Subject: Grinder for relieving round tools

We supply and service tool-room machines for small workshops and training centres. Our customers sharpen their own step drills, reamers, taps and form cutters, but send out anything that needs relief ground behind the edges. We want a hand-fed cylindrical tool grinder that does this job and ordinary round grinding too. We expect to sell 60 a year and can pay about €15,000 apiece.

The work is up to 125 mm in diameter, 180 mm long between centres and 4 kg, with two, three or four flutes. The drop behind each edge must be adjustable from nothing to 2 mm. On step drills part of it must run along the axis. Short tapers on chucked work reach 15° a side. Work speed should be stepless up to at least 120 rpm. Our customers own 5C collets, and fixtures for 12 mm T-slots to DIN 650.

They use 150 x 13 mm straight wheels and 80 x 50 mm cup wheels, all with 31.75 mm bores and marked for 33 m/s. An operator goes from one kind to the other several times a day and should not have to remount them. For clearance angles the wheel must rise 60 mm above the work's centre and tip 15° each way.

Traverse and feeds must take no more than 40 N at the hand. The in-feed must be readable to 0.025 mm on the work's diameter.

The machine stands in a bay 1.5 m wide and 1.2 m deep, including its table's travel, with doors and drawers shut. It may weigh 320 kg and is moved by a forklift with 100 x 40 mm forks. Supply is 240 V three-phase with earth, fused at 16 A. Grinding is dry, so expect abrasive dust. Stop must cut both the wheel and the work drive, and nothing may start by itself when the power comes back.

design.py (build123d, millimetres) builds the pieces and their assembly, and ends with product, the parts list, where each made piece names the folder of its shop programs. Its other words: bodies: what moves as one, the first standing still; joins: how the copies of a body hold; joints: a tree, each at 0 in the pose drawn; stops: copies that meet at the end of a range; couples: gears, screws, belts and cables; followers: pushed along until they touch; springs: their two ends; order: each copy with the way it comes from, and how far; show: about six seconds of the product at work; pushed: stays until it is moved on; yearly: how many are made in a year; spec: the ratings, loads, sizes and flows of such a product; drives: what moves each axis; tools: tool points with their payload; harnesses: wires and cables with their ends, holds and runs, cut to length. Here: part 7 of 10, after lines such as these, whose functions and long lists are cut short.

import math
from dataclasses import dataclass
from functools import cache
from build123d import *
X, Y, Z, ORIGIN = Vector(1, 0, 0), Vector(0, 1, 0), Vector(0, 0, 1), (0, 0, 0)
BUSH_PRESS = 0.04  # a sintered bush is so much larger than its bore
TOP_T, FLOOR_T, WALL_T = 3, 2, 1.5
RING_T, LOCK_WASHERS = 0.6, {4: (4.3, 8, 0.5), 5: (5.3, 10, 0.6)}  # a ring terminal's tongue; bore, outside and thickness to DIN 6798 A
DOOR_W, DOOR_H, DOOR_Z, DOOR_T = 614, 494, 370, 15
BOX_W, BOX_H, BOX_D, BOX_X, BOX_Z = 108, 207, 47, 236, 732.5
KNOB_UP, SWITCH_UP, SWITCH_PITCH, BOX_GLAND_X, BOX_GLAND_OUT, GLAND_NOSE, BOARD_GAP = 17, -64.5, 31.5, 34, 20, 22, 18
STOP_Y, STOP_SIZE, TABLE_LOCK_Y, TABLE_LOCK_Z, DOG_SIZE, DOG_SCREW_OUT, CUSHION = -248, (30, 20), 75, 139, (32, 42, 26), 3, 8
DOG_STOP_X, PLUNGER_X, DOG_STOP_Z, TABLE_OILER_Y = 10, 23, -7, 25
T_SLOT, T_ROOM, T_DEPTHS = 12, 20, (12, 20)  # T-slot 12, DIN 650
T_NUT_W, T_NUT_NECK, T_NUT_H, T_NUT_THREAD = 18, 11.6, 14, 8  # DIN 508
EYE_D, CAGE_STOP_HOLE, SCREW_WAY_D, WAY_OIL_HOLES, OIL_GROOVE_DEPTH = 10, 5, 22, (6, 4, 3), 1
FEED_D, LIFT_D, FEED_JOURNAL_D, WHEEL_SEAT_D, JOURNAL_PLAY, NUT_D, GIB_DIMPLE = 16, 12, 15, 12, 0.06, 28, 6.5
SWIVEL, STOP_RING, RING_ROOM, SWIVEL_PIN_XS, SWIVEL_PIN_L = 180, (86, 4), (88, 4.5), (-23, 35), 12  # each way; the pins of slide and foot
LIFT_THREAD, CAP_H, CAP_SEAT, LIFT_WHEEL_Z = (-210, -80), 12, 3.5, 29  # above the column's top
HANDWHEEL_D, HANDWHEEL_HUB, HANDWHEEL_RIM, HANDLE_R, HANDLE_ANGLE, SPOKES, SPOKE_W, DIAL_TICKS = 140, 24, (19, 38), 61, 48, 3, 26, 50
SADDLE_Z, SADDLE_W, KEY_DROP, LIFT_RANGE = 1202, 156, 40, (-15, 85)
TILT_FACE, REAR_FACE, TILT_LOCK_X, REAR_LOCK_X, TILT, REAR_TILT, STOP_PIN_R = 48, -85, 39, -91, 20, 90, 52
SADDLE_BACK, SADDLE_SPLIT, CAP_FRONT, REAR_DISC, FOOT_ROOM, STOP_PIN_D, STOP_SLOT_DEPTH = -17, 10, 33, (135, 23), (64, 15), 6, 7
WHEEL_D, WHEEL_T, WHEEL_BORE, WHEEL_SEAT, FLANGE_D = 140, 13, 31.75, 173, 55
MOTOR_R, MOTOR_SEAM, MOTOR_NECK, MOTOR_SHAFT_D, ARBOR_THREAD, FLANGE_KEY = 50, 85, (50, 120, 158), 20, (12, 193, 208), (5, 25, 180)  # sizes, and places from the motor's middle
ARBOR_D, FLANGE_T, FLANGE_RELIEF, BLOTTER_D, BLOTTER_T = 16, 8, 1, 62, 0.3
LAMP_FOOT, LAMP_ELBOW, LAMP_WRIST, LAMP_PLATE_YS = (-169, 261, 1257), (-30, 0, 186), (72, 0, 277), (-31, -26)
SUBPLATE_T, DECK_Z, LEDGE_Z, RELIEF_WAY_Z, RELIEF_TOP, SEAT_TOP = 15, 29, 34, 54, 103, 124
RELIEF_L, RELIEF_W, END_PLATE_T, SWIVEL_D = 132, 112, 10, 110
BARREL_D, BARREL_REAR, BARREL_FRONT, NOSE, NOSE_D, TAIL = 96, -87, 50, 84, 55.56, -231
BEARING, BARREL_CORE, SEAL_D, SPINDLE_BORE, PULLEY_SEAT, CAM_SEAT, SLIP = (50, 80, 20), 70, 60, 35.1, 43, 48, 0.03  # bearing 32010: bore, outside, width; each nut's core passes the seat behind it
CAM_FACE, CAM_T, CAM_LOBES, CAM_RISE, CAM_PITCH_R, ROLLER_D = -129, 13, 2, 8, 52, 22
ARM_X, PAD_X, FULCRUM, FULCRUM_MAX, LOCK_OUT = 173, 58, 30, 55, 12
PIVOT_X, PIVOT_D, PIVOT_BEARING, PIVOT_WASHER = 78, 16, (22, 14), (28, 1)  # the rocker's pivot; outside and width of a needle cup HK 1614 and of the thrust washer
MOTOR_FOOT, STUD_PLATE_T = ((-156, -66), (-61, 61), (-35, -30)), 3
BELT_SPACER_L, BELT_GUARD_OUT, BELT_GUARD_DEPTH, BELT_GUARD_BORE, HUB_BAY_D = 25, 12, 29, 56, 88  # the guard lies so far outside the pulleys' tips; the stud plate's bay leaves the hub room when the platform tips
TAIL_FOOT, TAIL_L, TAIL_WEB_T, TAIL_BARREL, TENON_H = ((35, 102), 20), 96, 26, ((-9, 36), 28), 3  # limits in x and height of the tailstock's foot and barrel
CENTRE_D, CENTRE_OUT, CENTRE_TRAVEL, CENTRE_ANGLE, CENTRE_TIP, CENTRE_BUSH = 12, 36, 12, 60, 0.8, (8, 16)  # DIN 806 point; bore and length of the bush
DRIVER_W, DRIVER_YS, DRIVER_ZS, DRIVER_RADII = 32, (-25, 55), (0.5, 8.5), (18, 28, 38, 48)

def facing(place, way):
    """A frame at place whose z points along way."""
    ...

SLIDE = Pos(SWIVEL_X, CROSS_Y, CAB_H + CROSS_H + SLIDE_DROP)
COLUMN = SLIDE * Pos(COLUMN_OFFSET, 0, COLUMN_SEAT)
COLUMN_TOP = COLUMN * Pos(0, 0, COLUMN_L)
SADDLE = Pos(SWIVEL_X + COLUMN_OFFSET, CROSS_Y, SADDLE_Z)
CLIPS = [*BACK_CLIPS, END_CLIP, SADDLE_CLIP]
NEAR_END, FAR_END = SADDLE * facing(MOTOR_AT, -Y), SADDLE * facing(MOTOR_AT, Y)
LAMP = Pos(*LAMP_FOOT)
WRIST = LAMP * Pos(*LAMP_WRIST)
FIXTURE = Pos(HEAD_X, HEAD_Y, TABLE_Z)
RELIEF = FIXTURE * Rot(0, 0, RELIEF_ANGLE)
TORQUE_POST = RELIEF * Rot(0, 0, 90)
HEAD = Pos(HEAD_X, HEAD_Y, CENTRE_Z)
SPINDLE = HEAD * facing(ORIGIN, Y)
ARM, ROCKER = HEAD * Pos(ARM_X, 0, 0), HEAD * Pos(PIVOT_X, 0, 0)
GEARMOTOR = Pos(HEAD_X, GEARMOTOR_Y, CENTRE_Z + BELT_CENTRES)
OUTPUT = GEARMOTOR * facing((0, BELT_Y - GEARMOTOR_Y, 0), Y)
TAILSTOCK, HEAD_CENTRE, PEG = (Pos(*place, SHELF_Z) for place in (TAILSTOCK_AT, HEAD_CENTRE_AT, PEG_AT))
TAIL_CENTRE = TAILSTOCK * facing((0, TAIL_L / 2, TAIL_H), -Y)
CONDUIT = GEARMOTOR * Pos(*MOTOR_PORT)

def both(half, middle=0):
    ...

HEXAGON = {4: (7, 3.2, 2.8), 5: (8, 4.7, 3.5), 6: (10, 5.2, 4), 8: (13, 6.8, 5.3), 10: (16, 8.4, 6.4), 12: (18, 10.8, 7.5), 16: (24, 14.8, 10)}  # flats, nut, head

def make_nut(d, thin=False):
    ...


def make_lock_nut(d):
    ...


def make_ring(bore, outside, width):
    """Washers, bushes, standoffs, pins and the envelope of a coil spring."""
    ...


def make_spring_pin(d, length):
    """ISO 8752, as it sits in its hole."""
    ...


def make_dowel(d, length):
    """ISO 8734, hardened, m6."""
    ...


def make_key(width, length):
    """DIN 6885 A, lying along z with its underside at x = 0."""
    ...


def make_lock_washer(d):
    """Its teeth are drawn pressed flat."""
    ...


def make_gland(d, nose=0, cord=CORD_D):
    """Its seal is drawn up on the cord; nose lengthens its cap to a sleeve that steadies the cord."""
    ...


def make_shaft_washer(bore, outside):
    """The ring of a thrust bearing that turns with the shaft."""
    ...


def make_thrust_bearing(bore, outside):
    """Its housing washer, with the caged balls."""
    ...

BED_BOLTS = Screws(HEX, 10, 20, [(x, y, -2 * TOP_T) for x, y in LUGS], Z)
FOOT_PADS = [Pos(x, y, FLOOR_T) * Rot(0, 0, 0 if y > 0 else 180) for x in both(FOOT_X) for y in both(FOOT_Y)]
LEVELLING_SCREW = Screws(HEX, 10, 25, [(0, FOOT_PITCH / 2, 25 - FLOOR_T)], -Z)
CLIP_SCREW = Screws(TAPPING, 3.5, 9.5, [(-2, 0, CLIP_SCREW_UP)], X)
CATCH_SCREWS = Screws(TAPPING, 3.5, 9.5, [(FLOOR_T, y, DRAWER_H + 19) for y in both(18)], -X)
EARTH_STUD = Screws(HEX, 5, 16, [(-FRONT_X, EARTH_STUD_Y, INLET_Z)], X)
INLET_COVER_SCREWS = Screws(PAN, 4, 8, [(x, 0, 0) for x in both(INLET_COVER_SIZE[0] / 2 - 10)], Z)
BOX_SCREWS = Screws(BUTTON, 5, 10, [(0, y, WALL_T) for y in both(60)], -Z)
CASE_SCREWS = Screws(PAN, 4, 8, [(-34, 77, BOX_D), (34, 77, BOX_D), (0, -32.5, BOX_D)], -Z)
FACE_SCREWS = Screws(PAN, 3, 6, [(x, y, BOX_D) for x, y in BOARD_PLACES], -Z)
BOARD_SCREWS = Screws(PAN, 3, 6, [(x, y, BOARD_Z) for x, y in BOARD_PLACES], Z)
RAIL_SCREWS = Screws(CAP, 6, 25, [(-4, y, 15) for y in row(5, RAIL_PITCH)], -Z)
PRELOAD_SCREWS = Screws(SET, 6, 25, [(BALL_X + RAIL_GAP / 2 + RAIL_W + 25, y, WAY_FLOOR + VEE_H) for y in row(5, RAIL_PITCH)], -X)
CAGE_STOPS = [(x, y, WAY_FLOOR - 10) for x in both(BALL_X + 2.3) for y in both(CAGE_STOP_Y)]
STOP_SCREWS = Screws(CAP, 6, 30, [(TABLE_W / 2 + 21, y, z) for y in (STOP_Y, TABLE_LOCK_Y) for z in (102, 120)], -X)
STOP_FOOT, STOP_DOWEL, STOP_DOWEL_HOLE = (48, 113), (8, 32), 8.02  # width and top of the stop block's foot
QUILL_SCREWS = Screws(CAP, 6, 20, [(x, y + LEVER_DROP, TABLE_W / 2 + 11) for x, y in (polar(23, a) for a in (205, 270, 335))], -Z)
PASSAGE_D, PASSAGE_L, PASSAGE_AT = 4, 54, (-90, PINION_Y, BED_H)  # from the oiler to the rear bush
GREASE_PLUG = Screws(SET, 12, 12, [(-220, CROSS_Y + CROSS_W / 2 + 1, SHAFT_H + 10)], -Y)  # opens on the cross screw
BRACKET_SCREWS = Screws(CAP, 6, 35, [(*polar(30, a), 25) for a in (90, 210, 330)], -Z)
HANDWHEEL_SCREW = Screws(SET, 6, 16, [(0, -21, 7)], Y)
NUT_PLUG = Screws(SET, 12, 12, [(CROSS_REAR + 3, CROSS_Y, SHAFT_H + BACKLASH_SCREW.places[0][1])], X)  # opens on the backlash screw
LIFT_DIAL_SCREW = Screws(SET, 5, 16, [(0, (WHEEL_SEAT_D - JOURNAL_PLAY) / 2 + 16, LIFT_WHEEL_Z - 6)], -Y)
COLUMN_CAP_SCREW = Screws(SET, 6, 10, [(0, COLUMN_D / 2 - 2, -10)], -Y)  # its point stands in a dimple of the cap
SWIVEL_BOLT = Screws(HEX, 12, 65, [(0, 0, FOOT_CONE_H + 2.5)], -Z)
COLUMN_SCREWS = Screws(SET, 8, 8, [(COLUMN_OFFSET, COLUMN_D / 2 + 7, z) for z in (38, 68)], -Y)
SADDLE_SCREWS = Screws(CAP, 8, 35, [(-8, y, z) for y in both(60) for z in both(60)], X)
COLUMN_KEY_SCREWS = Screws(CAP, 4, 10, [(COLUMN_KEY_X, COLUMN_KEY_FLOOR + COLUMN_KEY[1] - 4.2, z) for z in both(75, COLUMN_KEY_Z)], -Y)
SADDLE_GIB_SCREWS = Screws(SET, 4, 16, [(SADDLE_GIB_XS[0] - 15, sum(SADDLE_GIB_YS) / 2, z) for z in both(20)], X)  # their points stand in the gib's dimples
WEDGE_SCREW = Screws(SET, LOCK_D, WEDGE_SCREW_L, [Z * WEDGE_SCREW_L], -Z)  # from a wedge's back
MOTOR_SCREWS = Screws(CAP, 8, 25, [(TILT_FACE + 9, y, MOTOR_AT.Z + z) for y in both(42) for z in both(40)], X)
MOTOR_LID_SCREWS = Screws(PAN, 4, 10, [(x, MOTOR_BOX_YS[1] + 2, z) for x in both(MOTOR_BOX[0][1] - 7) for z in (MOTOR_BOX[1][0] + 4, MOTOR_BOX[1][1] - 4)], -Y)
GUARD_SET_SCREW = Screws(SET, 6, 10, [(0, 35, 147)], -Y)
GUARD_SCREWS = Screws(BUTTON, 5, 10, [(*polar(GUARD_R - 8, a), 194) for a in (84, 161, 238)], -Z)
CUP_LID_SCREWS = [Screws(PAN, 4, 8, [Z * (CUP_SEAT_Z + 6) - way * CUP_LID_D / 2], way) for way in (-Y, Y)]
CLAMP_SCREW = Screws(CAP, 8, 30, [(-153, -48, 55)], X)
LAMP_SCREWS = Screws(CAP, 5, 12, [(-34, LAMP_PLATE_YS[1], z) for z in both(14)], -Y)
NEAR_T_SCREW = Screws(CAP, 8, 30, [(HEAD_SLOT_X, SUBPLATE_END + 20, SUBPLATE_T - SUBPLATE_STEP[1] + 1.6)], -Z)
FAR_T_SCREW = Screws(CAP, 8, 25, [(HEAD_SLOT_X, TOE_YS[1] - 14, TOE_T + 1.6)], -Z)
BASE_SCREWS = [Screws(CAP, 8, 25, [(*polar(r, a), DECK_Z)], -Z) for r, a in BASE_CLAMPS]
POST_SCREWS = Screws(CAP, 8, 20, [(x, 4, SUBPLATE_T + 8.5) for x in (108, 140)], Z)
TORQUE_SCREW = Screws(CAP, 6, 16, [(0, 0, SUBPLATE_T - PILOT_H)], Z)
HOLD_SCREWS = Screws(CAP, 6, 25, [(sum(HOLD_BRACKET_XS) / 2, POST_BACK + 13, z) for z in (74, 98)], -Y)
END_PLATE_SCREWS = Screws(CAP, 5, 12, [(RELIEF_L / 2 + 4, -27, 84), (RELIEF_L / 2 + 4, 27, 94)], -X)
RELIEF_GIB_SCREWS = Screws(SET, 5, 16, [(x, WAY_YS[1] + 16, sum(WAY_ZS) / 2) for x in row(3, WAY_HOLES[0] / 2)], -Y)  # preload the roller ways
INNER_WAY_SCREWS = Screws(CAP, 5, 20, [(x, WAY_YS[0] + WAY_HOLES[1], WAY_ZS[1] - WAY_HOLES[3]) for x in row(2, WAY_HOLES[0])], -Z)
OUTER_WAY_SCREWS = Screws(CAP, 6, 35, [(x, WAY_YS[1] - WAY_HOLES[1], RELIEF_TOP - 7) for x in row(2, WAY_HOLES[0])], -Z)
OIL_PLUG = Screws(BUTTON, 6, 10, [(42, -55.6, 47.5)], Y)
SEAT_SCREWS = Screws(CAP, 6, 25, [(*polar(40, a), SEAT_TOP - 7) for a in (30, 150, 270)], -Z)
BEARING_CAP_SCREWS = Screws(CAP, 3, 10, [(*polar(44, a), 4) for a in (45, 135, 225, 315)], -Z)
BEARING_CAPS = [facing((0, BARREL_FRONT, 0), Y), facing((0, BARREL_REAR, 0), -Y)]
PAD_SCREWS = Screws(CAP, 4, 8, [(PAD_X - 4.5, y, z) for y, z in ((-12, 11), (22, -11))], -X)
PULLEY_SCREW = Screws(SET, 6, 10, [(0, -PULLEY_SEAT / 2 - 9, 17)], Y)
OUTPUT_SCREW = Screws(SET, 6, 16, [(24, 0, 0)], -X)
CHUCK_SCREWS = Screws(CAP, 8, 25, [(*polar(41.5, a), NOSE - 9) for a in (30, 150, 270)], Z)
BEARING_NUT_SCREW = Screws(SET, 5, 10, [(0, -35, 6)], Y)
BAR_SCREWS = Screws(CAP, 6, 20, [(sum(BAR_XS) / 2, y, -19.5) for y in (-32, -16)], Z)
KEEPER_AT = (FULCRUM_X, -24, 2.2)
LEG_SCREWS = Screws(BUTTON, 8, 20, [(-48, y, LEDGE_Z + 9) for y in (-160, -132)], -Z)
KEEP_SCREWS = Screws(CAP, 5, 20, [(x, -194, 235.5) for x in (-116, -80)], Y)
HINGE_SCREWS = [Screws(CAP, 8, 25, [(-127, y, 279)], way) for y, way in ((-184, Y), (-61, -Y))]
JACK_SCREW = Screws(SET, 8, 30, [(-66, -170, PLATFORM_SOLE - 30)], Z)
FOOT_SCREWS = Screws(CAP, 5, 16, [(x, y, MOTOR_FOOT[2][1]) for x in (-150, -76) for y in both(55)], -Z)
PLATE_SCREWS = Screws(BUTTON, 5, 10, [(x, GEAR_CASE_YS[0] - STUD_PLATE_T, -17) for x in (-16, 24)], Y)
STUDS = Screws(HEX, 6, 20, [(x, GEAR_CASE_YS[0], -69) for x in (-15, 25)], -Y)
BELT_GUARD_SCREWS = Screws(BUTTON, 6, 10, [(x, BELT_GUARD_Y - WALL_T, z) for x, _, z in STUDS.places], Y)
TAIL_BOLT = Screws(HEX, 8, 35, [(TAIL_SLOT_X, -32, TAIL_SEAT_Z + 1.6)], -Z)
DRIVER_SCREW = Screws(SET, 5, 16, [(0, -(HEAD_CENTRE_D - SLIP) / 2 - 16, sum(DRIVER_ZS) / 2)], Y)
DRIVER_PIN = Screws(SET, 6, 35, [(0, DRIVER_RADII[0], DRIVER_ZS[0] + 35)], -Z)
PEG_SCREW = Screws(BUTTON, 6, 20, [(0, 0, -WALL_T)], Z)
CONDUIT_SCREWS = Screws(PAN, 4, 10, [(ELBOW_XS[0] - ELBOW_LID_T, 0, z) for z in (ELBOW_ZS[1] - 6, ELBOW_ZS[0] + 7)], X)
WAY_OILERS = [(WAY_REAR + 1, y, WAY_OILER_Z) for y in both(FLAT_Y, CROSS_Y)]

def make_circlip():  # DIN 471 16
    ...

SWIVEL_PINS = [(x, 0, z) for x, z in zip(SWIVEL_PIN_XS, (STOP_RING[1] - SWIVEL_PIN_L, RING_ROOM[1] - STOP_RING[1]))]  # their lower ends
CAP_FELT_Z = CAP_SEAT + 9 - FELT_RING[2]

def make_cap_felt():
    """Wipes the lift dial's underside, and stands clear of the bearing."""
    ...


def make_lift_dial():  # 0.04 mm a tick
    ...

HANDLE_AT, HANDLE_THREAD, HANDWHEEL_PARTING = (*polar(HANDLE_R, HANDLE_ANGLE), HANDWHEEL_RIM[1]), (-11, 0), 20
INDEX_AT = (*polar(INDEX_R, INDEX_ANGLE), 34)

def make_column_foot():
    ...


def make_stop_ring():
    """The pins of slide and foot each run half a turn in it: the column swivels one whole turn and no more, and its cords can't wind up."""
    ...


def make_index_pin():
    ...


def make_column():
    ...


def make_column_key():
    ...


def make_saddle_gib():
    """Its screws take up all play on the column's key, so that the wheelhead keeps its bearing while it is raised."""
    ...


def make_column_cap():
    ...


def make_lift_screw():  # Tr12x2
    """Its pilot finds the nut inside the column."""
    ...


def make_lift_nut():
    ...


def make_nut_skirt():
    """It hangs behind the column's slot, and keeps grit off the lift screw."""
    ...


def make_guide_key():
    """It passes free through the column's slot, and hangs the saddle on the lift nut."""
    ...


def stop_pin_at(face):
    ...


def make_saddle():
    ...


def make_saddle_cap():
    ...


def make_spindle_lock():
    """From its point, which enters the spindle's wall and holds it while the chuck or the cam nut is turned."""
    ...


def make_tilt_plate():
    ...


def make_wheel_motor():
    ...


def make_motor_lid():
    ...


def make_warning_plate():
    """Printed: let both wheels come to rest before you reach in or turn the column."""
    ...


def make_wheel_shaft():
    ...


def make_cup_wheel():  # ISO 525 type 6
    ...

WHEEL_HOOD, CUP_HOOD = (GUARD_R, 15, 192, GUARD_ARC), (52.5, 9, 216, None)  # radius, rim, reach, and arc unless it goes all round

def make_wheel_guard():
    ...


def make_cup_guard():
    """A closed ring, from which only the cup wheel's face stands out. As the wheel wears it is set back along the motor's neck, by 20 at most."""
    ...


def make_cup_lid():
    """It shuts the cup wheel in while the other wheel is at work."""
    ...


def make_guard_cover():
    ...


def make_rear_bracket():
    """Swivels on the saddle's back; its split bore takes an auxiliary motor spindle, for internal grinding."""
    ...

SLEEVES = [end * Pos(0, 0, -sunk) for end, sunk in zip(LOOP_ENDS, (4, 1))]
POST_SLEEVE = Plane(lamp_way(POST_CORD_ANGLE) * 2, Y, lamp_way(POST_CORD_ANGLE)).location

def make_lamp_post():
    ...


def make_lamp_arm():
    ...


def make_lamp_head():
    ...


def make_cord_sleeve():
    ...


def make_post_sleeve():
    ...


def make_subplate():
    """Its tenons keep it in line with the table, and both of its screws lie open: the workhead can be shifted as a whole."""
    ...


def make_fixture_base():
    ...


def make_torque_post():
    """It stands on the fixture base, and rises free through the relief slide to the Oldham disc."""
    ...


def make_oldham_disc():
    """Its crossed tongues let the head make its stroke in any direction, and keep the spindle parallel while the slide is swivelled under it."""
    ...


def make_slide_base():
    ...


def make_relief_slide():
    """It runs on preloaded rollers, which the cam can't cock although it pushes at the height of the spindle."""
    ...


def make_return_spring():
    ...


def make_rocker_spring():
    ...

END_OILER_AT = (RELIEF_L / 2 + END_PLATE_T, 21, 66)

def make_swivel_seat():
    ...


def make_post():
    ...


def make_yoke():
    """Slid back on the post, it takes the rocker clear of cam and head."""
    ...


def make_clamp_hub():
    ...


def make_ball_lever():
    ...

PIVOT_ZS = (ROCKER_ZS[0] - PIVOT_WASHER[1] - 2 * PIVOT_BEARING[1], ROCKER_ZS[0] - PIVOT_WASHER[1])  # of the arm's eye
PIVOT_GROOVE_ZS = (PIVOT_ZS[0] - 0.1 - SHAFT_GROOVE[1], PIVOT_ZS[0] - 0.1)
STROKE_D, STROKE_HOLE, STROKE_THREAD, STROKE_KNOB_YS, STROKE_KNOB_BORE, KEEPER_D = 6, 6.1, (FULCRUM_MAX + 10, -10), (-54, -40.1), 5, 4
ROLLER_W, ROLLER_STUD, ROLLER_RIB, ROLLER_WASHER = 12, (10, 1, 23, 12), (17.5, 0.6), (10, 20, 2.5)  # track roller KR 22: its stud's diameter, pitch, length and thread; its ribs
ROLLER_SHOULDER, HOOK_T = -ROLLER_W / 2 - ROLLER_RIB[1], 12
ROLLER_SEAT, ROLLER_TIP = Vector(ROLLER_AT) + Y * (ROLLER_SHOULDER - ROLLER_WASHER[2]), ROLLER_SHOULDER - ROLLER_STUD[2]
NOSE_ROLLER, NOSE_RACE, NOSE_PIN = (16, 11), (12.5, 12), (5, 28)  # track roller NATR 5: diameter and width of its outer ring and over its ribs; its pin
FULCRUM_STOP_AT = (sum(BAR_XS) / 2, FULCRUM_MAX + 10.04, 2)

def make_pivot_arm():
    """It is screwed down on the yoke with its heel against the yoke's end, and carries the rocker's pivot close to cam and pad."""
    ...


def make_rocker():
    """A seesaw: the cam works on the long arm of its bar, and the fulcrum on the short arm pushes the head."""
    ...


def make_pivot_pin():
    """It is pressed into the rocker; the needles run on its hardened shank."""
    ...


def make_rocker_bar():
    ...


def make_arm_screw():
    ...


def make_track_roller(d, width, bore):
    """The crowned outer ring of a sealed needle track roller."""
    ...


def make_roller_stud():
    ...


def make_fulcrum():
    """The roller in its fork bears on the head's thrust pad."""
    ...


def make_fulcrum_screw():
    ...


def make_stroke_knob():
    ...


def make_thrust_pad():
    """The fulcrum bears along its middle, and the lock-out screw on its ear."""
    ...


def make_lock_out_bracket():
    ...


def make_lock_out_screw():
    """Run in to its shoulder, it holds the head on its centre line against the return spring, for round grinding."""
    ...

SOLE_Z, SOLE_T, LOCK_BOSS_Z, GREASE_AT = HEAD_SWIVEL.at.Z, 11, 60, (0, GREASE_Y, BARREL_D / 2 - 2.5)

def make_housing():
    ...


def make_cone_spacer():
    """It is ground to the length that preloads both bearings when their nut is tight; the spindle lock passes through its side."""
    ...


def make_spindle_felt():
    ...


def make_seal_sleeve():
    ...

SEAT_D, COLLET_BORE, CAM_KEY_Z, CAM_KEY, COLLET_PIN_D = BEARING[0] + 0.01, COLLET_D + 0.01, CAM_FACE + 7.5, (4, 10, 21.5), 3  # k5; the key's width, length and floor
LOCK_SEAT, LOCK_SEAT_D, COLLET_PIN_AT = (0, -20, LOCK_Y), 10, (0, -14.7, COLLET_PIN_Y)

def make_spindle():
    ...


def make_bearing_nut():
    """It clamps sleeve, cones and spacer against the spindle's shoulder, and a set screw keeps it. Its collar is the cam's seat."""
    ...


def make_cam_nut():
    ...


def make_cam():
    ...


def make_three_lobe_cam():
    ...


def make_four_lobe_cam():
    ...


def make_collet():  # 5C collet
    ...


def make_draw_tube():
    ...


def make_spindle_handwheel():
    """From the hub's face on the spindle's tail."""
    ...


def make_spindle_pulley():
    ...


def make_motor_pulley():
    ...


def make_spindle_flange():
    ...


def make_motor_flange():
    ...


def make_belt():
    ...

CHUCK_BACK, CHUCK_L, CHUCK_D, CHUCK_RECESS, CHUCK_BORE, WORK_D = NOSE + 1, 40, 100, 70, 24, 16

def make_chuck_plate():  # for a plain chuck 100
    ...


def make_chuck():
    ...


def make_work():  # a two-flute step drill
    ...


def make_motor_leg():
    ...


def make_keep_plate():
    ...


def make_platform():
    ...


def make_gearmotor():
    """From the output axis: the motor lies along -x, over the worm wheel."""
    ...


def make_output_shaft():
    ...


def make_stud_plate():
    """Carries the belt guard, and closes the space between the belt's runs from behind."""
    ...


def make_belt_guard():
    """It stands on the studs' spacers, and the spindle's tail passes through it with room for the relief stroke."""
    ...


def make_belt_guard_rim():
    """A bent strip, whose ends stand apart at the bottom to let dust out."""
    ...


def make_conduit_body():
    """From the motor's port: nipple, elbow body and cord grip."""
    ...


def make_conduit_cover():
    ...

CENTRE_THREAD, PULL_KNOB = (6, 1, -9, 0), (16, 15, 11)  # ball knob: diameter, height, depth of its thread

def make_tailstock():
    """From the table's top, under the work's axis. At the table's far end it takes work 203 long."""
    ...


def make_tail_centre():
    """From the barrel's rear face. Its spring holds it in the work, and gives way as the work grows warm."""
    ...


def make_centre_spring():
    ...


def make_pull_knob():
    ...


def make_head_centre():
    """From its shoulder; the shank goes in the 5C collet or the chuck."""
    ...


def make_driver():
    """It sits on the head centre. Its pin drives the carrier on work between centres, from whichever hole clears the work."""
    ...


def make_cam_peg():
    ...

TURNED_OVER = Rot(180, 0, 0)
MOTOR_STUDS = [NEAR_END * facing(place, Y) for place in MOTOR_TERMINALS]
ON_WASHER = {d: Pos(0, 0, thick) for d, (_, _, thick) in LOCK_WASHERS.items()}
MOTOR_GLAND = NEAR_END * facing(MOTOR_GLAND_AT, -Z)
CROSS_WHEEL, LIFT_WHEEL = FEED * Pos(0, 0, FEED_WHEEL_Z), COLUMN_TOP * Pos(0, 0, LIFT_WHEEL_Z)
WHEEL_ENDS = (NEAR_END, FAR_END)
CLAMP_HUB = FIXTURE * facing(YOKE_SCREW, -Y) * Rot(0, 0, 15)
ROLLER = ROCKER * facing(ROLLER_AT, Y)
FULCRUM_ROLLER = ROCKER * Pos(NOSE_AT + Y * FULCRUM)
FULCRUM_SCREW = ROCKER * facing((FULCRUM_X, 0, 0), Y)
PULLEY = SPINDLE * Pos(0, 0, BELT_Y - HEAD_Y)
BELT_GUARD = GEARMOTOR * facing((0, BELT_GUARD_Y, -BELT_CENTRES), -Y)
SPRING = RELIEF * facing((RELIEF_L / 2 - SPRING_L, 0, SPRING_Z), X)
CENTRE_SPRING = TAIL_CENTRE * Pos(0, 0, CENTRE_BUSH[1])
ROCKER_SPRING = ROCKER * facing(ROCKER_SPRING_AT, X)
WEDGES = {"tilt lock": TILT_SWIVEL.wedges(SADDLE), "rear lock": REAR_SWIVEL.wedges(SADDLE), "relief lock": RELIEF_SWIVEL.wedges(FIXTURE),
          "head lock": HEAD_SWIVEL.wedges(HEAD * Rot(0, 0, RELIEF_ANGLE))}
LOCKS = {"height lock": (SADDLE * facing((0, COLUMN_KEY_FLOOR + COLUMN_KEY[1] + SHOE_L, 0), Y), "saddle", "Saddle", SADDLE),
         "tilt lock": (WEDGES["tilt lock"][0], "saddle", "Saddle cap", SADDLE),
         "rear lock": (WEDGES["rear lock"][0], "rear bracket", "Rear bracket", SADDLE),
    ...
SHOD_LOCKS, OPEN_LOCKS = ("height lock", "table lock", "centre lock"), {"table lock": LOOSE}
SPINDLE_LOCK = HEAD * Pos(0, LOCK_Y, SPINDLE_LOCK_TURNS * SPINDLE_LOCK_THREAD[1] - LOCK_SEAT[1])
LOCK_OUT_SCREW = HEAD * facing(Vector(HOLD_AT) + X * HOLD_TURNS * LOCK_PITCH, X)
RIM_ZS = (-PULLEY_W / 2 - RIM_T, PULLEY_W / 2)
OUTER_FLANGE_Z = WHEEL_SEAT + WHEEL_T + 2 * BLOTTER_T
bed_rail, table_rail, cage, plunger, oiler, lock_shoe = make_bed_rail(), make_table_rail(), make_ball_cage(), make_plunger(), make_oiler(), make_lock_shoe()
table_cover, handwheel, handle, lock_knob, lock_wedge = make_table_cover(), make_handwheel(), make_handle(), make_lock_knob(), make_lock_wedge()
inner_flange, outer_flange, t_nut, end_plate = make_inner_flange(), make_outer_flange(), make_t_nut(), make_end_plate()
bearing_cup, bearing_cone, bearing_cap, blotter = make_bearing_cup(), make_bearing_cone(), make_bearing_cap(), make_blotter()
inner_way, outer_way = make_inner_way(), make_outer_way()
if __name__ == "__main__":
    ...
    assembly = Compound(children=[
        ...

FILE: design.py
        SLIDE * Pos(*SWIVEL_PINS[0]) * make_spring_pin(STOP_PIN_D, SWIVEL_PIN_L),  # Slide pin-1
        SLIDE * make_stop_ring(),  # Stop ring-1
        SLIDE * Pos(*SWIVEL_PINS[1]) * make_spring_pin(STOP_PIN_D, SWIVEL_PIN_L),  # Foot pin-1
        SLIDE * make_column_foot(),  # Column foot-1
        *SWIVEL_BOLT.at(SLIDE),  # Swivel bolt
        *SWIVEL_BOLT.under(SLIDE, 0, make_ring(13, 24, 2.5)),  # Swivel washer
        SLIDE * Pos(*INDEX_AT) * make_index_pin(),  # Index pin-1
        COLUMN * make_column(),  # Column-1
        *COLUMN_SCREWS.at(SLIDE),  # Column screw
        COLUMN_TOP * make_column_cap(),  # Column cap-1
        *COLUMN_CAP_SCREW.at(COLUMN_TOP),  # Column cap screw
        COLUMN_TOP * make_lift_screw(),  # Lift screw-1
        COLUMN_TOP * Pos(0, 0, CAP_SEAT) * make_thrust_bearing(WHEEL_SEAT_D, 26),  # Lift bearing-1
        COLUMN_TOP * Pos(0, 0, CAP_SEAT) * make_shaft_washer(WHEEL_SEAT_D, 26),  # Lift bearing washer-1
        COLUMN_TOP * Pos(0, 0, CAP_FELT_Z) * make_cap_felt(),  # Cap felt-1
        COLUMN_TOP * make_lift_dial(),  # Lift dial-1
        *LIFT_DIAL_SCREW.at(COLUMN_TOP),  # Lift dial screw

        LIFT_WHEEL * handwheel,  # Lift handwheel-1
        LIFT_WHEEL * Pos(*HANDLE_AT) * handle,  # Lift handle-1
        *HANDWHEEL_SCREW.at(LIFT_WHEEL),  # Lift wheel screw
        LIFT_WHEEL * Pos(0, 0, HANDWHEEL_HUB) * make_lock_nut(10),  # Lift wheel nut-1
        SADDLE * Pos(0, 0, -KEY_DROP) * make_lift_nut(),  # Lift nut-1
        SADDLE * Pos(0, 0, -KEY_DROP) * make_nut_skirt(),  # Nut skirt-1
        SADDLE * make_column_key(),  # Column key-1
        *COLUMN_KEY_SCREWS.at(SADDLE),  # Column key screw
        SADDLE * make_saddle_gib(),  # Saddle gib-1
        *SADDLE_GIB_SCREWS.at(SADDLE),  # Saddle gib screw
        *SADDLE_GIB_SCREWS.under(SADDLE, 3.1, make_nut(SADDLE_GIB_SCREWS.d, True)),  # Saddle gib nut
        SADDLE * make_saddle(),  # Saddle-1
        SADDLE * make_saddle_cap(),  # Saddle cap-1
        *SADDLE_SCREWS.at(SADDLE),  # Saddle screw
        SADDLE * facing((0, 0, -KEY_DROP), X) * make_guide_key(),  # Guide key-1
        *[SADDLE * facing(stop_pin_at(face), way) * Pos(0, 0, -10) * make_spring_pin(STOP_PIN_D, 16) for face, way in ((TILT_FACE, X), (REAR_FACE, -X))],  # Stop pin
        *[place * lock_knob for place, *_ in LOCKS.values()],  # Lock knob
        *[LOCKS[name][0] * lock_shoe for name in SHOD_LOCKS],  # Lock shoe
        *[place * lock_wedge for places in WEDGES.values() for place in places],  # Lock wedge
        *[screw for places in WEDGES.values() for place in places[1:] for screw in WEDGE_SCREW.at(place)],  # Wedge screw
        SADDLE * make_tilt_plate(),  # Tilt plate-1
        *MOTOR_SCREWS.at(SADDLE),  # Motor screw
        NEAR_END * make_wheel_motor(),  # Wheel motor-1
        NEAR_END * make_wheel_shaft(),  # Wheel motor shaft-1
        MOTOR_GLAND * make_gland(12),  # Motor gland-1
        *[stud * Pos(0, 0, RING_T) * make_lock_washer(4) for stud in MOTOR_STUDS],  # Terminal lock washer
        *[stud * Pos(0, 0, RING_T) * ON_WASHER[4] * make_nut(4) for stud in MOTOR_STUDS],  # Motor terminal nut
        NEAR_END * make_motor_lid(),  # Motor lid-1
        NEAR_END * make_warning_plate(),  # Warning plate-1
        *MOTOR_LID_SCREWS.at(NEAR_END),  # Motor lid screw
        *[end * Pos(FLANGE_KEY[0], 0, FLANGE_KEY[2]) * make_key(*FLANGE_KEY[:2]) for end in WHEEL_ENDS],  # Flange key
        *[end * Pos(0, 0, WHEEL_SEAT) * inner_flange for end in WHEEL_ENDS],  # Inner flange
        *[end * Pos(0, 0, z) * blotter for end in WHEEL_ENDS for z in (WHEEL_SEAT, OUTER_FLANGE_Z - BLOTTER_T)],  # Blotter
        NEAR_END * Pos(0, 0, WHEEL_SEAT + BLOTTER_T) * make_ring(WHEEL_BORE, WHEEL_D, WHEEL_T),  # Grinding wheel-1
        FAR_END * Pos(0, 0, WHEEL_SEAT + BLOTTER_T) * make_cup_wheel(),  # Cup wheel-1
        *[end * Pos(0, 0, OUTER_FLANGE_Z) * outer_flange for end in WHEEL_ENDS],  # Outer flange
        NEAR_END * Pos(0, 0, OUTER_FLANGE_Z + FLANGE_T) * make_nut(12),  # Left wheel nut-1
        FAR_END * Pos(0, 0, OUTER_FLANGE_Z + FLANGE_T) * make_nut(12, True),  # Right wheel nut-1
        NEAR_END * make_wheel_guard(),  # Wheel guard-1
        FAR_END * make_cup_guard(),  # Cup guard-1
        FAR_END * make_cup_lid(),  # Cup lid-1
        *[screw for screws in CUP_LID_SCREWS for screw in screws.at(FAR_END)],  # Cup lid screw
        *[screw for end in WHEEL_ENDS for screw in GUARD_SET_SCREW.at(end)],  # Guard set screw
        NEAR_END * Pos(0, 0, WHEEL_HOOD[2]) * make_guard_cover(),  # Guard cover-1
        *GUARD_SCREWS.at(NEAR_END),  # Guard screw
        SADDLE * make_rear_bracket(),  # Rear bracket-1
        *CLAMP_SCREW.at(SADDLE),  # Bracket clamp screw
        LAMP * make_lamp_post(),  # Lamp post-1
        LAMP * POST_SLEEVE * make_post_sleeve(),  # Post cord sleeve-1
        LAMP * Pos(*LAMP_ELBOW) * make_lamp_arm(),  # Lamp arm-1
        WRIST * make_lamp_head(),  # Lamp head-1
        WRIST * SLEEVES[0] * make_cord_sleeve(),  # Arm cord sleeve-1
        WRIST * SLEEVES[1] * make_cord_sleeve(),  # Head cord sleeve-1
        *LAMP_SCREWS.at(LAMP),  # Lamp screw

        *[FIXTURE * Pos(*screw.places[0][:2], -T_DEPTHS[0]) * t_nut for screw in (NEAR_T_SCREW, FAR_T_SCREW)],  # T-nut
        FIXTURE * make_subplate(),  # Subplate-1
        *NEAR_T_SCREW.at(FIXTURE),  # Slot screw
        *[washer for screw in (NEAR_T_SCREW, FAR_T_SCREW) for washer in screw.under(FIXTURE, 0, make_ring(8.4, 16, 1.6))],  # Slot washer
        *FAR_T_SCREW.at(FIXTURE),  # Subplate screw
        FIXTURE * make_fixture_base(),  # Fixture base-1
        TORQUE_POST * make_torque_post(),  # Torque post-1
        *TORQUE_SCREW.at(FIXTURE),  # Torque post screw
        TORQUE_POST * make_oldham_disc(),  # Oldham disc-1
        *BASE_SCREWS[0].at(FIXTURE),  # Left base screw
        *BASE_SCREWS[1].at(FIXTURE),  # Right base screw
        RELIEF * make_slide_base(),  # Slide base-1
        *[screw for turn in (0, 180) for screw in OIL_PLUG.at(RELIEF * Rot(0, 0, turn))],  # Oil plug
        *[washer for turn in (0, 180) for washer in OIL_PLUG.under(RELIEF * Rot(0, 0, turn), 0, make_ring(6.4, 12, 1.6))],  # Oil plug washer
        RELIEF * make_relief_slide(),  # Relief slide-1
        *[RELIEF * Rot(0, 0, turn) * inner_way for turn in (0, 180)],  # Inner way
        *[RELIEF * Rot(0, 0, turn) * outer_way for turn in (0, 180)],  # Outer way
        *[screw for turn in (0, 180) for screw in INNER_WAY_SCREWS.at(RELIEF * Rot(0, 0, turn))],  # Inner way screw
        *[screw for turn in (0, 180) for screw in OUTER_WAY_SCREWS.at(RELIEF * Rot(0, 0, turn))],  # Outer way screw
        *RELIEF_GIB_SCREWS.at(RELIEF),  # Relief gib screw
        *[RELIEF * facing((x, RELIEF_W / 2, z), Y) * make_nut(5, True) for x, _, z in RELIEF_GIB_SCREWS.places],  # Relief gib nut
        SPRING * make_return_spring(),  # Return spring-1
        *[RELIEF * Rot(0, 0, turn) * end_plate for turn in (0, 180)],  # End plate
        *[screw for turn in (0, 180) for screw in END_PLATE_SCREWS.at(RELIEF * Rot(0, 0, turn))],  # End plate screw
        *[RELIEF * Rot(0, 0, turn) * facing(END_OILER_AT, X) * oiler for turn in (0, 180)],  # Slide oiler
        RELIEF * Pos(0, 0, RELIEF_TOP) * make_swivel_seat(),  # Swivel seat-1
        *SEAT_SCREWS.at(RELIEF),  # Seat screw
        FIXTURE * make_post(),  # Post-1
        *POST_SCREWS.at(FIXTURE),  # Post screw
        FIXTURE * make_lock_out_bracket(),  # Lock-out bracket-1
        *HOLD_SCREWS.at(FIXTURE),  # Lock-out bracket screw
        LOCK_OUT_SCREW * make_lock_out_screw(),  # Lock-out screw-1
        FIXTURE * make_yoke(),  # Yoke-1
        CLAMP_HUB * make_clamp_hub(),  # Clamp hub-1
        CLAMP_HUB * facing((0, 0, 12), -Y) * make_ball_lever(),  # Ball lever-1
        ROCKER * make_rocker(),  # Rocker-1
        ARM * make_pivot_arm(),  # Pivot arm-1
        *[ROCKER * Pos(0, 0, z) * make_ring(PIVOT_D + SLIP, PIVOT_BEARING[0] + BUSH_PRESS, PIVOT_BEARING[1]) for z in (PIVOT_ZS[0], sum(PIVOT_ZS) / 2)],  # Pivot bearing
        ROCKER * Pos(0, 0, PIVOT_ZS[1]) * make_ring(PIVOT_D + 0.25, *PIVOT_WASHER),  # Pivot washer-1
        ROCKER * make_pivot_pin(),  # Pivot pin-1
        ROCKER * Pos(0, 0, PIVOT_GROOVE_ZS[0]) * make_circlip(),  # Pivot circlip-1
        ROCKER * make_rocker_bar(),  # Rocker bar-1
        *BAR_SCREWS.at(ROCKER),  # Bar screw
        ROCKER_SPRING * make_rocker_spring(),  # Rocker spring-1
        ARM * make_arm_screw(),  # Arm screw-1
        ROLLER * make_track_roller(ROLLER_D, ROLLER_W, ROLLER_RIB[0]),  # Roller-1
        ROLLER * make_roller_stud(),  # Roller stud-1
        ROCKER * facing(ROLLER_SEAT, Y) * make_ring(*ROLLER_WASHER),  # Roller washer-1
        ROCKER * facing(ROLLER_SEAT - Y * HOOK_T, -Y) * Rot(0, 0, 30) * make_nut(ROLLER_STUD[0], True),  # Roller nut-1
        ROCKER * Pos(0, FULCRUM, 0) * make_fulcrum(),  # Fulcrum-1
        FULCRUM_ROLLER * make_track_roller(*NOSE_ROLLER, NOSE_RACE[0]),  # Fulcrum roller-1
        FULCRUM_ROLLER * Pos(0, 0, -NOSE_RACE[1] / 2) * make_ring(NOSE_PIN[0], *NOSE_RACE),  # Fulcrum roller race-1
        FULCRUM_ROLLER * Pos(0, 0, -NOSE_PIN[1] / 2) * make_dowel(*NOSE_PIN),  # Fulcrum pin-1
        FULCRUM_SCREW * make_fulcrum_screw(),  # Fulcrum screw-1
        FULCRUM_SCREW * make_stroke_knob(),  # Stroke knob-1
        ROCKER * Pos(*KEEPER_AT) * make_spring_pin(KEEPER_D, 8),  # Keeper pin-1
        ROCKER * Pos(*FULCRUM_STOP_AT) * make_spring_pin(KEEPER_D, 12),  # Fulcrum stop-1

        HEAD * make_housing(),  # Housing-1
        HEAD * Pos(*GREASE_AT) * oiler,  # Head nipple-1
        HEAD * make_thrust_pad(),  # Thrust pad-1
        SPINDLE_LOCK * make_spindle_lock(),  # Spindle lock-1
        *PAD_SCREWS.at(HEAD),  # Pad screw
        *[HEAD * place * Pos(0, 0, -20) * bearing_cup for place in BEARING_CAPS],  # Bearing cup
        *[HEAD * place * Pos(0, 0, -20) * bearing_cone for place in BEARING_CAPS],  # Bearing cone
        *[HEAD * place * bearing_cap for place in BEARING_CAPS],  # Bearing cap
        *[screw for place in BEARING_CAPS for screw in BEARING_CAP_SCREWS.at(HEAD * place)],  # Bearing cap screw
        *[HEAD * place * Pos(0, 0, 2) * make_spindle_felt() for place in BEARING_CAPS],  # Spindle felt
        SPINDLE * make_spindle(),  # Spindle-1
        SPINDLE * make_cone_spacer(),  # Cone spacer-1
        SPINDLE * facing(COLLET_PIN_AT, -Y) * make_spring_pin(COLLET_PIN_D, 10),  # Collet pin-1
        SPINDLE * Pos(0, 0, BARREL_REAR - 13) * make_seal_sleeve(),  # Seal sleeve-1
        SPINDLE * Pos(0, 0, BARREL_REAR - 25) * make_bearing_nut(),  # Bearing nut-1
        *BEARING_NUT_SCREW.at(SPINDLE * Pos(0, 0, BARREL_REAR - 25)),  # Bearing nut screw
        SPINDLE * Pos(CAM_KEY[2], 0, CAM_KEY_Z) * make_key(*CAM_KEY[:2]),  # Cam key-1
        SPINDLE * Pos(0, 0, CAM_FACE) * make_cam(),  # Cam-1
        SPINDLE * Pos(0, 0, CAM_FACE - 12) * make_cam_nut(),  # Cam nut-1
        PULLEY * make_spindle_pulley(),  # Spindle pulley-1
        *[PULLEY * Pos(0, 0, z) * make_spindle_flange() for z in RIM_ZS],  # Spindle flange
        *PULLEY_SCREW.at(PULLEY),  # Spindle pulley screw
        SPINDLE * make_draw_tube(),  # Draw tube-1
        HEAD * facing((0, TAIL, 0), -Y) * make_spindle_handwheel(),  # Spindle handwheel-1
        SPINDLE * Pos(0, 0, NOSE) * make_collet(),  # Collet-1
        SPINDLE * Pos(0, 0, CHUCK_BACK) * make_chuck_plate(),  # Chuck plate-1
        SPINDLE * Pos(0, 0, CHUCK_BACK) * make_chuck(),  # Chuck-1
        *CHUCK_SCREWS.at(SPINDLE),  # Chuck screw
        SPINDLE * Pos(0, 0, CHUCK_BACK + 22) * make_work(),  # Step drill-1

        FIXTURE * make_motor_leg(),  # Motor leg-1
        *LEG_SCREWS.at(FIXTURE),  # Leg screw
        FIXTURE * make_keep_plate(),  # Keep plate-1
        *KEEP_SCREWS.at(FIXTURE),  # Keep screw
        FIXTURE * make_platform(),  # Platform-1
        *[screw for screws in HINGE_SCREWS for screw in screws.at(FIXTURE)],  # Platform screw
        *JACK_SCREW.at(FIXTURE),  # Jack screw
        GEARMOTOR * make_gearmotor(),  # Gearmotor-1
        OUTPUT * make_output_shaft(),  # Gearmotor shaft-1
        *FOOT_SCREWS.at(GEARMOTOR),  # Gearmotor screw
        GEARMOTOR * make_stud_plate(),  # Stud plate-1
        *PLATE_SCREWS.at(GEARMOTOR),  # Stud plate screw
        *STUDS.at(GEARMOTOR),  # Guard stud
        *STUDS.under(GEARMOTOR, 3, make_nut(6)),  # Stud nut
        OUTPUT * Rot(0, 0, -90) * Pos(5, 0, 0.5) * make_key(5, 20),  # Pulley key-1
        OUTPUT * make_motor_pulley(),  # Motor pulley-1
        *[OUTPUT * Pos(0, 0, z) * make_motor_flange() for z in RIM_ZS],  # Motor flange
        *OUTPUT_SCREW.at(OUTPUT),  # Motor pulley screw
        PULLEY * TURNED_OVER * make_belt(),  # Belt-1
        *STUDS.under(GEARMOTOR, STUD_PLATE_T + HEXAGON[6][1], make_ring(6, 10, BELT_SPACER_L)),  # Belt guard spacer
        BELT_GUARD * make_belt_guard(),  # Belt guard-1
        BELT_GUARD * Pos(0, 0, -BELT_GUARD_DEPTH) * make_belt_guard_rim(),  # Belt guard rim-1
        *BELT_GUARD_SCREWS.at(GEARMOTOR),  # Belt guard screw
        CONDUIT * make_conduit_body(),  # Conduit body-1
        CONDUIT * make_conduit_cover(),  # Conduit cover-1
        *CONDUIT_SCREWS.at(CONDUIT),  # Conduit screw

        TAILSTOCK * make_tailstock(),  # Tailstock-1
        *TAIL_BOLT.at(TAILSTOCK),  # Tailstock bolt
        *TAIL_BOLT.under(TAILSTOCK, 0, make_ring(8.4, 16, 1.6)),  # Tailstock washer
        TAILSTOCK * Pos(*TAIL_BOLT.places[0][:2], -TENON_H - T_NUT_H / 2) * t_nut,  # Tailstock nut-1
        TAIL_CENTRE * make_tail_centre(),  # Tail centre-1
        TAIL_CENTRE * make_ring(CENTRE_BUSH[0], CENTRE_D + BUSH_PRESS, CENTRE_BUSH[1]),  # Centre bush-1
        CENTRE_SPRING * make_centre_spring(),  # Centre spring-1
        TAIL_CENTRE * make_pull_knob(),  # Pull knob-1
        HEAD_CENTRE * make_head_centre(),  # Head centre-1
        HEAD_CENTRE * make_driver(),  # Driver-1
        *DRIVER_PIN.at(HEAD_CENTRE),  # Driver pin
        HEAD_CENTRE * Pos(0, DRIVER_RADII[0], DRIVER_ZS[1]) * make_nut(DRIVER_PIN.d, True),  # Driver nut-1
        *DRIVER_SCREW.at(HEAD_CENTRE),  # Driver screw
        PEG * make_cam_peg(),  # Cam peg-1
        *PEG_SCREW.at(PEG),  # Peg screw
        PEG * make_three_lobe_cam(),  # Three-lobe cam-1
        PEG * Pos(0, 0, CAM_T) * make_four_lobe_cam(),  # Four-lobe cam-1
    ])


# ---------------------------------------------------------------- pieces
GREY, DARK, BLACK, WHITE = "#8b9494 paint", "#3f4246 paint", "#17171a paint", "#d2d4d6 paint"
BLACKENED, BLACK_PLASTIC = "blackened steel", "black plastic"
SHEET, IRON, STEEL, FREE_STEEL = "steel DC01", "cast iron", "steel C45", "free-cutting steel 11SMnPb30"
TOOL_STEEL, CASE_STEEL, CAST_ALLOY, ALLOY, BRONZE, ACETAL = "tool steel O1", "case-hardening steel 16MnCr5", "aluminium A356", "aluminium 6061-T6", "bronze CuSn12", "acetal (POM)"


def thread(male, d, pitch, start, end, **more):
    """start and end are points, or heights on the piece's z axis."""
    start, end = (list(Vector(0, 0, p) if isinstance(p, (int, float)) else Vector(p)) for p in (start, end))
    return {"male": male, "d": d, "pitch": pitch, "from": start, "to": end, **more}


def made(material, finish=None, count=1, **more):
    return {"material": material, "finish": finish or material, "count": count, **more}


def bought(name, count=1, **more):
    return {"bought": name, "count": count, **more}


def unit(name, material, finish, grams, count=1, **more):
    return bought(name, count, material=material, finish=finish, grams=grams, **more)


def fasteners(screws, sets=1, finish=BLACKENED):
    return bought(screws.name, sets * len(screws.places), finish=finish)


def spring_pins(d, length, count=1):
    return unit(f"slotted spring pin ISO 8752 {d}x{length}", "spring steel", BLACKENED, round(0.004 * d * d * length, 1), count)


def dowels(d, length, count=1):
    return unit(f"hardened dowel pin ISO 8734 {d}x{length}", "bearing steel 100Cr6", "steel", round(0.006 * d * d * length, 1), count)


def ball_oilers(places):
    return unit("drive-in ball oiler DIN 3410 F 6", "brass C360", "brass", 1.5, len(places))


def t_nuts(count):
    return unit("T-nut DIN 508 12 M8", STEEL, BLACKENED, 24, count, threads=[thread(False, T_NUT_THREAD, 1.25, *both(T_NUT_H / 2))])


def lock_washers(d, count=1):
    return unit(f"toothed lock washer DIN 6798 A {LOCK_WASHERS[d][0]}", "spring steel", "zinc steel", {4: 0.12, 5: 0.24}[d], count)


def tie_saddles(count):
    return unit("self-adhesive cable tie saddle 12.5 x 12.5", "PA6", "white plastic", 0.4, count)


def panel_switch(name, finish):
    return unit(name, "PA6", finish, 45, threads=[thread(True, 22, 1, 0, -12)])


HINGE_UNIT, LATCH_UNIT, POT_UNIT = "weld-on lift-off hinge 60", "quarter-turn latch with wing knob", "potentiometer 10 kohm 2 W"
WHEEL_MOTOR = "double-end grinder motor 240 V 3-phase 370 W 3450 rpm"
WORK_MOTOR = "right-angle worm gear motor 180 V DC 90 W 15:1 110 rpm"
LAMP_UNIT = "jointed machine lamp with torque hinges and bulb 240 V 40 W"
SLEEVE_UNIT = unit("strain-relief sleeve for cord 5", "rubber", "black rubber", 0.3)

FEED_BEARING, LIFT_BEARING, SPINDLE_BEARING = "thrust ball bearing 51102", "thrust ball bearing 51101", "taper roller bearing 32010"
ROLLER_WAY_UNIT = "crossed-roller linear way 6 x 100, pair of rails with cage"
CAM_ROLLER_UNIT, NOSE_ROLLER_UNIT = "sealed stud-type needle track roller bearing KR 22 PP", "sealed yoke-type needle track roller bearing NATR 5 PP"
LEVER_PLUNGER_UNIT = "spring-loaded indexing plunger GN 617 6 M12x1.5"
CIRCLIP = unit("circlip DIN 471 16x1", "spring steel", BLACKENED, 0.8, flexible=True)
RACE = ("bearing steel 100Cr6", "steel")
HANDWHEEL = made(IRON, "steel", folder="handwheel", threads=[thread(False, 8, 1.25, HANDLE_AT, Vector(HANDLE_AT) - Z * 13)])
DOG = made(STEEL, BLACKENED, threads=[thread(False, 6, 1, *[(DOG_STOP_X, y, DOG_STOP_Z) for y in both(DOG_SIZE[1] / 2)])])
HANDLE = made(FREE_STEEL, folder="handle", threads=[thread(True, 8, 1.25, *HANDLE_THREAD)])

# The pieces by the body that carries them
BODIES = {
    "frame": {
        "Plinth": made(SHEET, GREY), "Cabinet floor": made(SHEET, GREY), "Left end": made(SHEET, GREY), "Right end": made(SHEET, GREY),
        "Cabinet back": made(SHEET, GREY), "Front frame": made(SHEET, GREY), "Cabinet top": made(SHEET, GREY), "End stiffener": made(SHEET, GREY, 2),
        "Middle stiffener": made(SHEET, GREY), "Shelf": made(SHEET, GREY), "Runner": made(SHEET, GREY, 2), "Door stop": made(SHEET, GREY),
        "Foot pad": made("mild steel S235", GREY, len(FOOT_PADS)), "Levelling screw": fasteners(LEVELLING_SCREW, len(FOOT_PADS), "zinc steel"),
        "Cord clip": unit("nylon P-clip 7", "PA6", BLACK_PLASTIC, 0.6, len(CLIPS) - 1), "Clip screw": fasteners(CLIP_SCREW, len(CLIPS) - 1),
        "Case earth stud": bought("STUD M4x12"), "Case earth washer": bought("ISO7089 M4"), "Case earth nut": bought("ISO4032 M4", 2), "Case lock washer": lock_washers(4),
        "Hinge pin leaf": unit(HINGE_UNIT, "mild steel S235", GREY, 46, 2), "Hole plug": unit("snap-in hole plug 7/8 in", "spring steel", "nickel", 6),
        "Mains inlet": unit("flanged inlet plug 3P+E 250 V 20 A", "PA6", BLACK_PLASTIC, 80, threads=[thread(True, 32, 1.5, 0, -12)]),
        "Inlet nut": unit("lock nut M32x1.5", "PA6", BLACK_PLASTIC, 4, threads=[thread(False, 32, 1.5, 0, 6)]),
        "Earth stud": fasteners(EARTH_STUD, finish="zinc steel"), "Earth nut": bought("ISO4032 M5", 2), "Earth lock washer": lock_washers(5),
        "Inlet cover": made(SHEET, "zinc steel"), "Inlet standoff": bought(f"STANDOFF M4x{BOX_D}", 2), "Inlet cover screw": fasteners(INLET_COVER_SCREWS, finish="zinc steel"),
        "Inlet gland": bought("GLAND M16"), "Inlet gland nut": bought("ISO4035 M16x1.5"),
        "Back gland": bought("GLAND M16", 3), "Back gland nut": bought("ISO4035 M16x1.5", 3), "Drawer catch": made(SHEET, GREY), "Catch screw": fasteners(CATCH_SCREWS),
        "Control back": made(SHEET, WHITE), "Control back screw": fasteners(BOX_SCREWS), "Control back nut": bought("ISO4032 M5", 2),
        "Case standoff": bought(f"STANDOFF M4x{BOX_D - WALL_T}", 3), "Control case": made("aluminium 5052-H32", WHITE), "Case screw": fasteners(CASE_SCREWS, finish="zinc steel"),
        "Face screw": fasteners(FACE_SCREWS, finish="zinc steel"), "Board screw": fasteners(BOARD_SCREWS), "Speed board": made("FR4", "green plastic"),
        "Board spacer": unit(f"tapped spacer M3x{BOARD_GAP}", "brass C360", "brass", 4, 4, threads=[thread(False, 3, 0.5, 0, BOARD_GAP)]),
        "Thyristor bridge": unit("half-controlled thyristor bridge module with freewheel diode, isolated base, 600 V 15 A", "PBT-GF30", BLACK_PLASTIC, 40),
        "Bridge stud": bought("STUD M4x12", 2), "Bridge nut": bought("ISO4032 M4", 2), "Box wire saddle": tie_saddles(2),
        "Potentiometer": unit(POT_UNIT, "bakelite", BLACK_PLASTIC, 14, threads=[thread(True, 10, 0.75, 0, 6)]), "Potentiometer nut": bought("ISO4035 M10x0.75"),
        "Direction switch": unit("rocker switch 2-pole changeover, centre off, 250 V 6 A", "PA6", "#5a2a2c plastic", 5),
        "Power switch": unit("toggle switch 2-pole 240 V 3 A", "PA6", "nickel", 5, threads=[thread(True, 6, 0.75, 0, 5)]),
        "Toggle nut": bought("ISO4035 M6x0.75"), "Pilot nut": bought("ISO4035 M12x1"),
        "Pilot lamp": unit("neon pilot lamp 240 V 0.3 W", "PC", "#6e1420 plastic", 6, threads=[thread(True, 12, 1, 0, -12)]),
        "Control gland": bought("GLAND M12", finish="nickel"), "Control gland nut": bought("ISO4035 M12x1.5", 2),
        "Sleeved gland": unit("cable gland M12x1.5 with strain-relief sleeve", "brass C360", "nickel", 25, threads=[thread(True, 12, 1.5, 0, -8)]),
        "Bed": made(IRON, GREY), "Bed bolt": fasteners(BED_BOLTS), "Bed rail": made(TOOL_STEEL, count=2), "Bed rail screw": fasteners(RAIL_SCREWS, 2),
        "Stop block": made(STEEL, BLACKENED), "Lock block": made(STEEL, BLACKENED), "Stop block screw": fasteners(STOP_SCREWS), "Stop dowel": dowels(*STOP_DOWEL, 2),
        "Bed oiler": unit("drive-in oil nipple 8", "mild steel S235", "zinc steel", 6),
        "Rear bush": unit("sintered bronze bush 10x14x16", "sintered bronze", "bronze", 8), "Front bush": unit("sintered bronze bush 16x20x25", "sintered bronze", "bronze", 19),
        "Preload screw": fasteners(PRELOAD_SCREWS), "Preload nut": bought("ISO4035 M6", len(PRELOAD_SCREWS.places)), "Cage stop": spring_pins(CAGE_STOP_HOLE, 24, len(CAGE_STOPS)),
        "Shaft quill": made(IRON), "Quill screw": fasteners(QUILL_SCREWS), "Grease plug": fasteners(GREASE_PLUG), "Nut plug": fasteners(NUT_PLUG),
        "Passage plug": unit(f"drive-in cup plug {PASSAGE_D}", "brass C260", "brass", 0.3), "Way oiler": ball_oilers(WAY_OILERS), "Felt ring": made("felt"),
        "Screw bracket": made(IRON, GREY), "Bracket screw": fasteners(BRACKET_SCREWS), "Feed bearing": unit(FEED_BEARING, *RACE, 14, 2),
        "Tailstock": made(IRON, GREY), "Tailstock bolt": fasteners(TAIL_BOLT), "Tailstock washer": bought("ISO7089 M8", finish=BLACKENED), "Tailstock nut": t_nuts(1),
        "Centre bush": unit("sintered bronze bush 8x12x16", "sintered bronze", "bronze", 7), "Centre spring": made("spring steel"), "Head centre": made(TOOL_STEEL),
        "Driver": made(FREE_STEEL, BLACKENED), "Driver pin": fasteners(DRIVER_PIN), "Driver nut": bought("ISO4035 M6"), "Driver screw": fasteners(DRIVER_SCREW),
        "Cam peg": made(ACETAL, BLACK_PLASTIC), "Peg screw": fasteners(PEG_SCREW), "Three-lobe cam": made(TOOL_STEEL, IRON), "Four-lobe cam": made(TOOL_STEEL, IRON)},
    "tail centre": {
        "Tail centre": made(CASE_STEEL, threads=[thread(True, *CENTRE_THREAD)]),
        "Pull knob": unit("ball knob 16 M6 with brass insert", "bakelite", BLACK_PLASTIC, 4, threads=[thread(False, *CENTRE_THREAD[:2], 0, -PULL_KNOB[2])])},
    "door": {
        "Door": made(SHEET, GREY), "Hinge door leaf": unit(HINGE_UNIT, "mild steel S235", GREY, 36, 2), "Latch nut": bought("ISO4035 M16x1.5"),
        "Latch body": unit(LATCH_UNIT, "zinc", "chrome", 24, threads=[thread(True, 16, 1.5, 0, -14)])},
    "latch": {
        "Latch wing": unit(LATCH_UNIT, "zinc", "chrome", 40, threads=[thread(False, 5, 0.8, -DOOR_T - 2, -DOOR_T + 8)]), "Latch tongue": made(SHEET, "zinc steel"),
        "Tongue screw": bought("ISO4762 M5x10")},
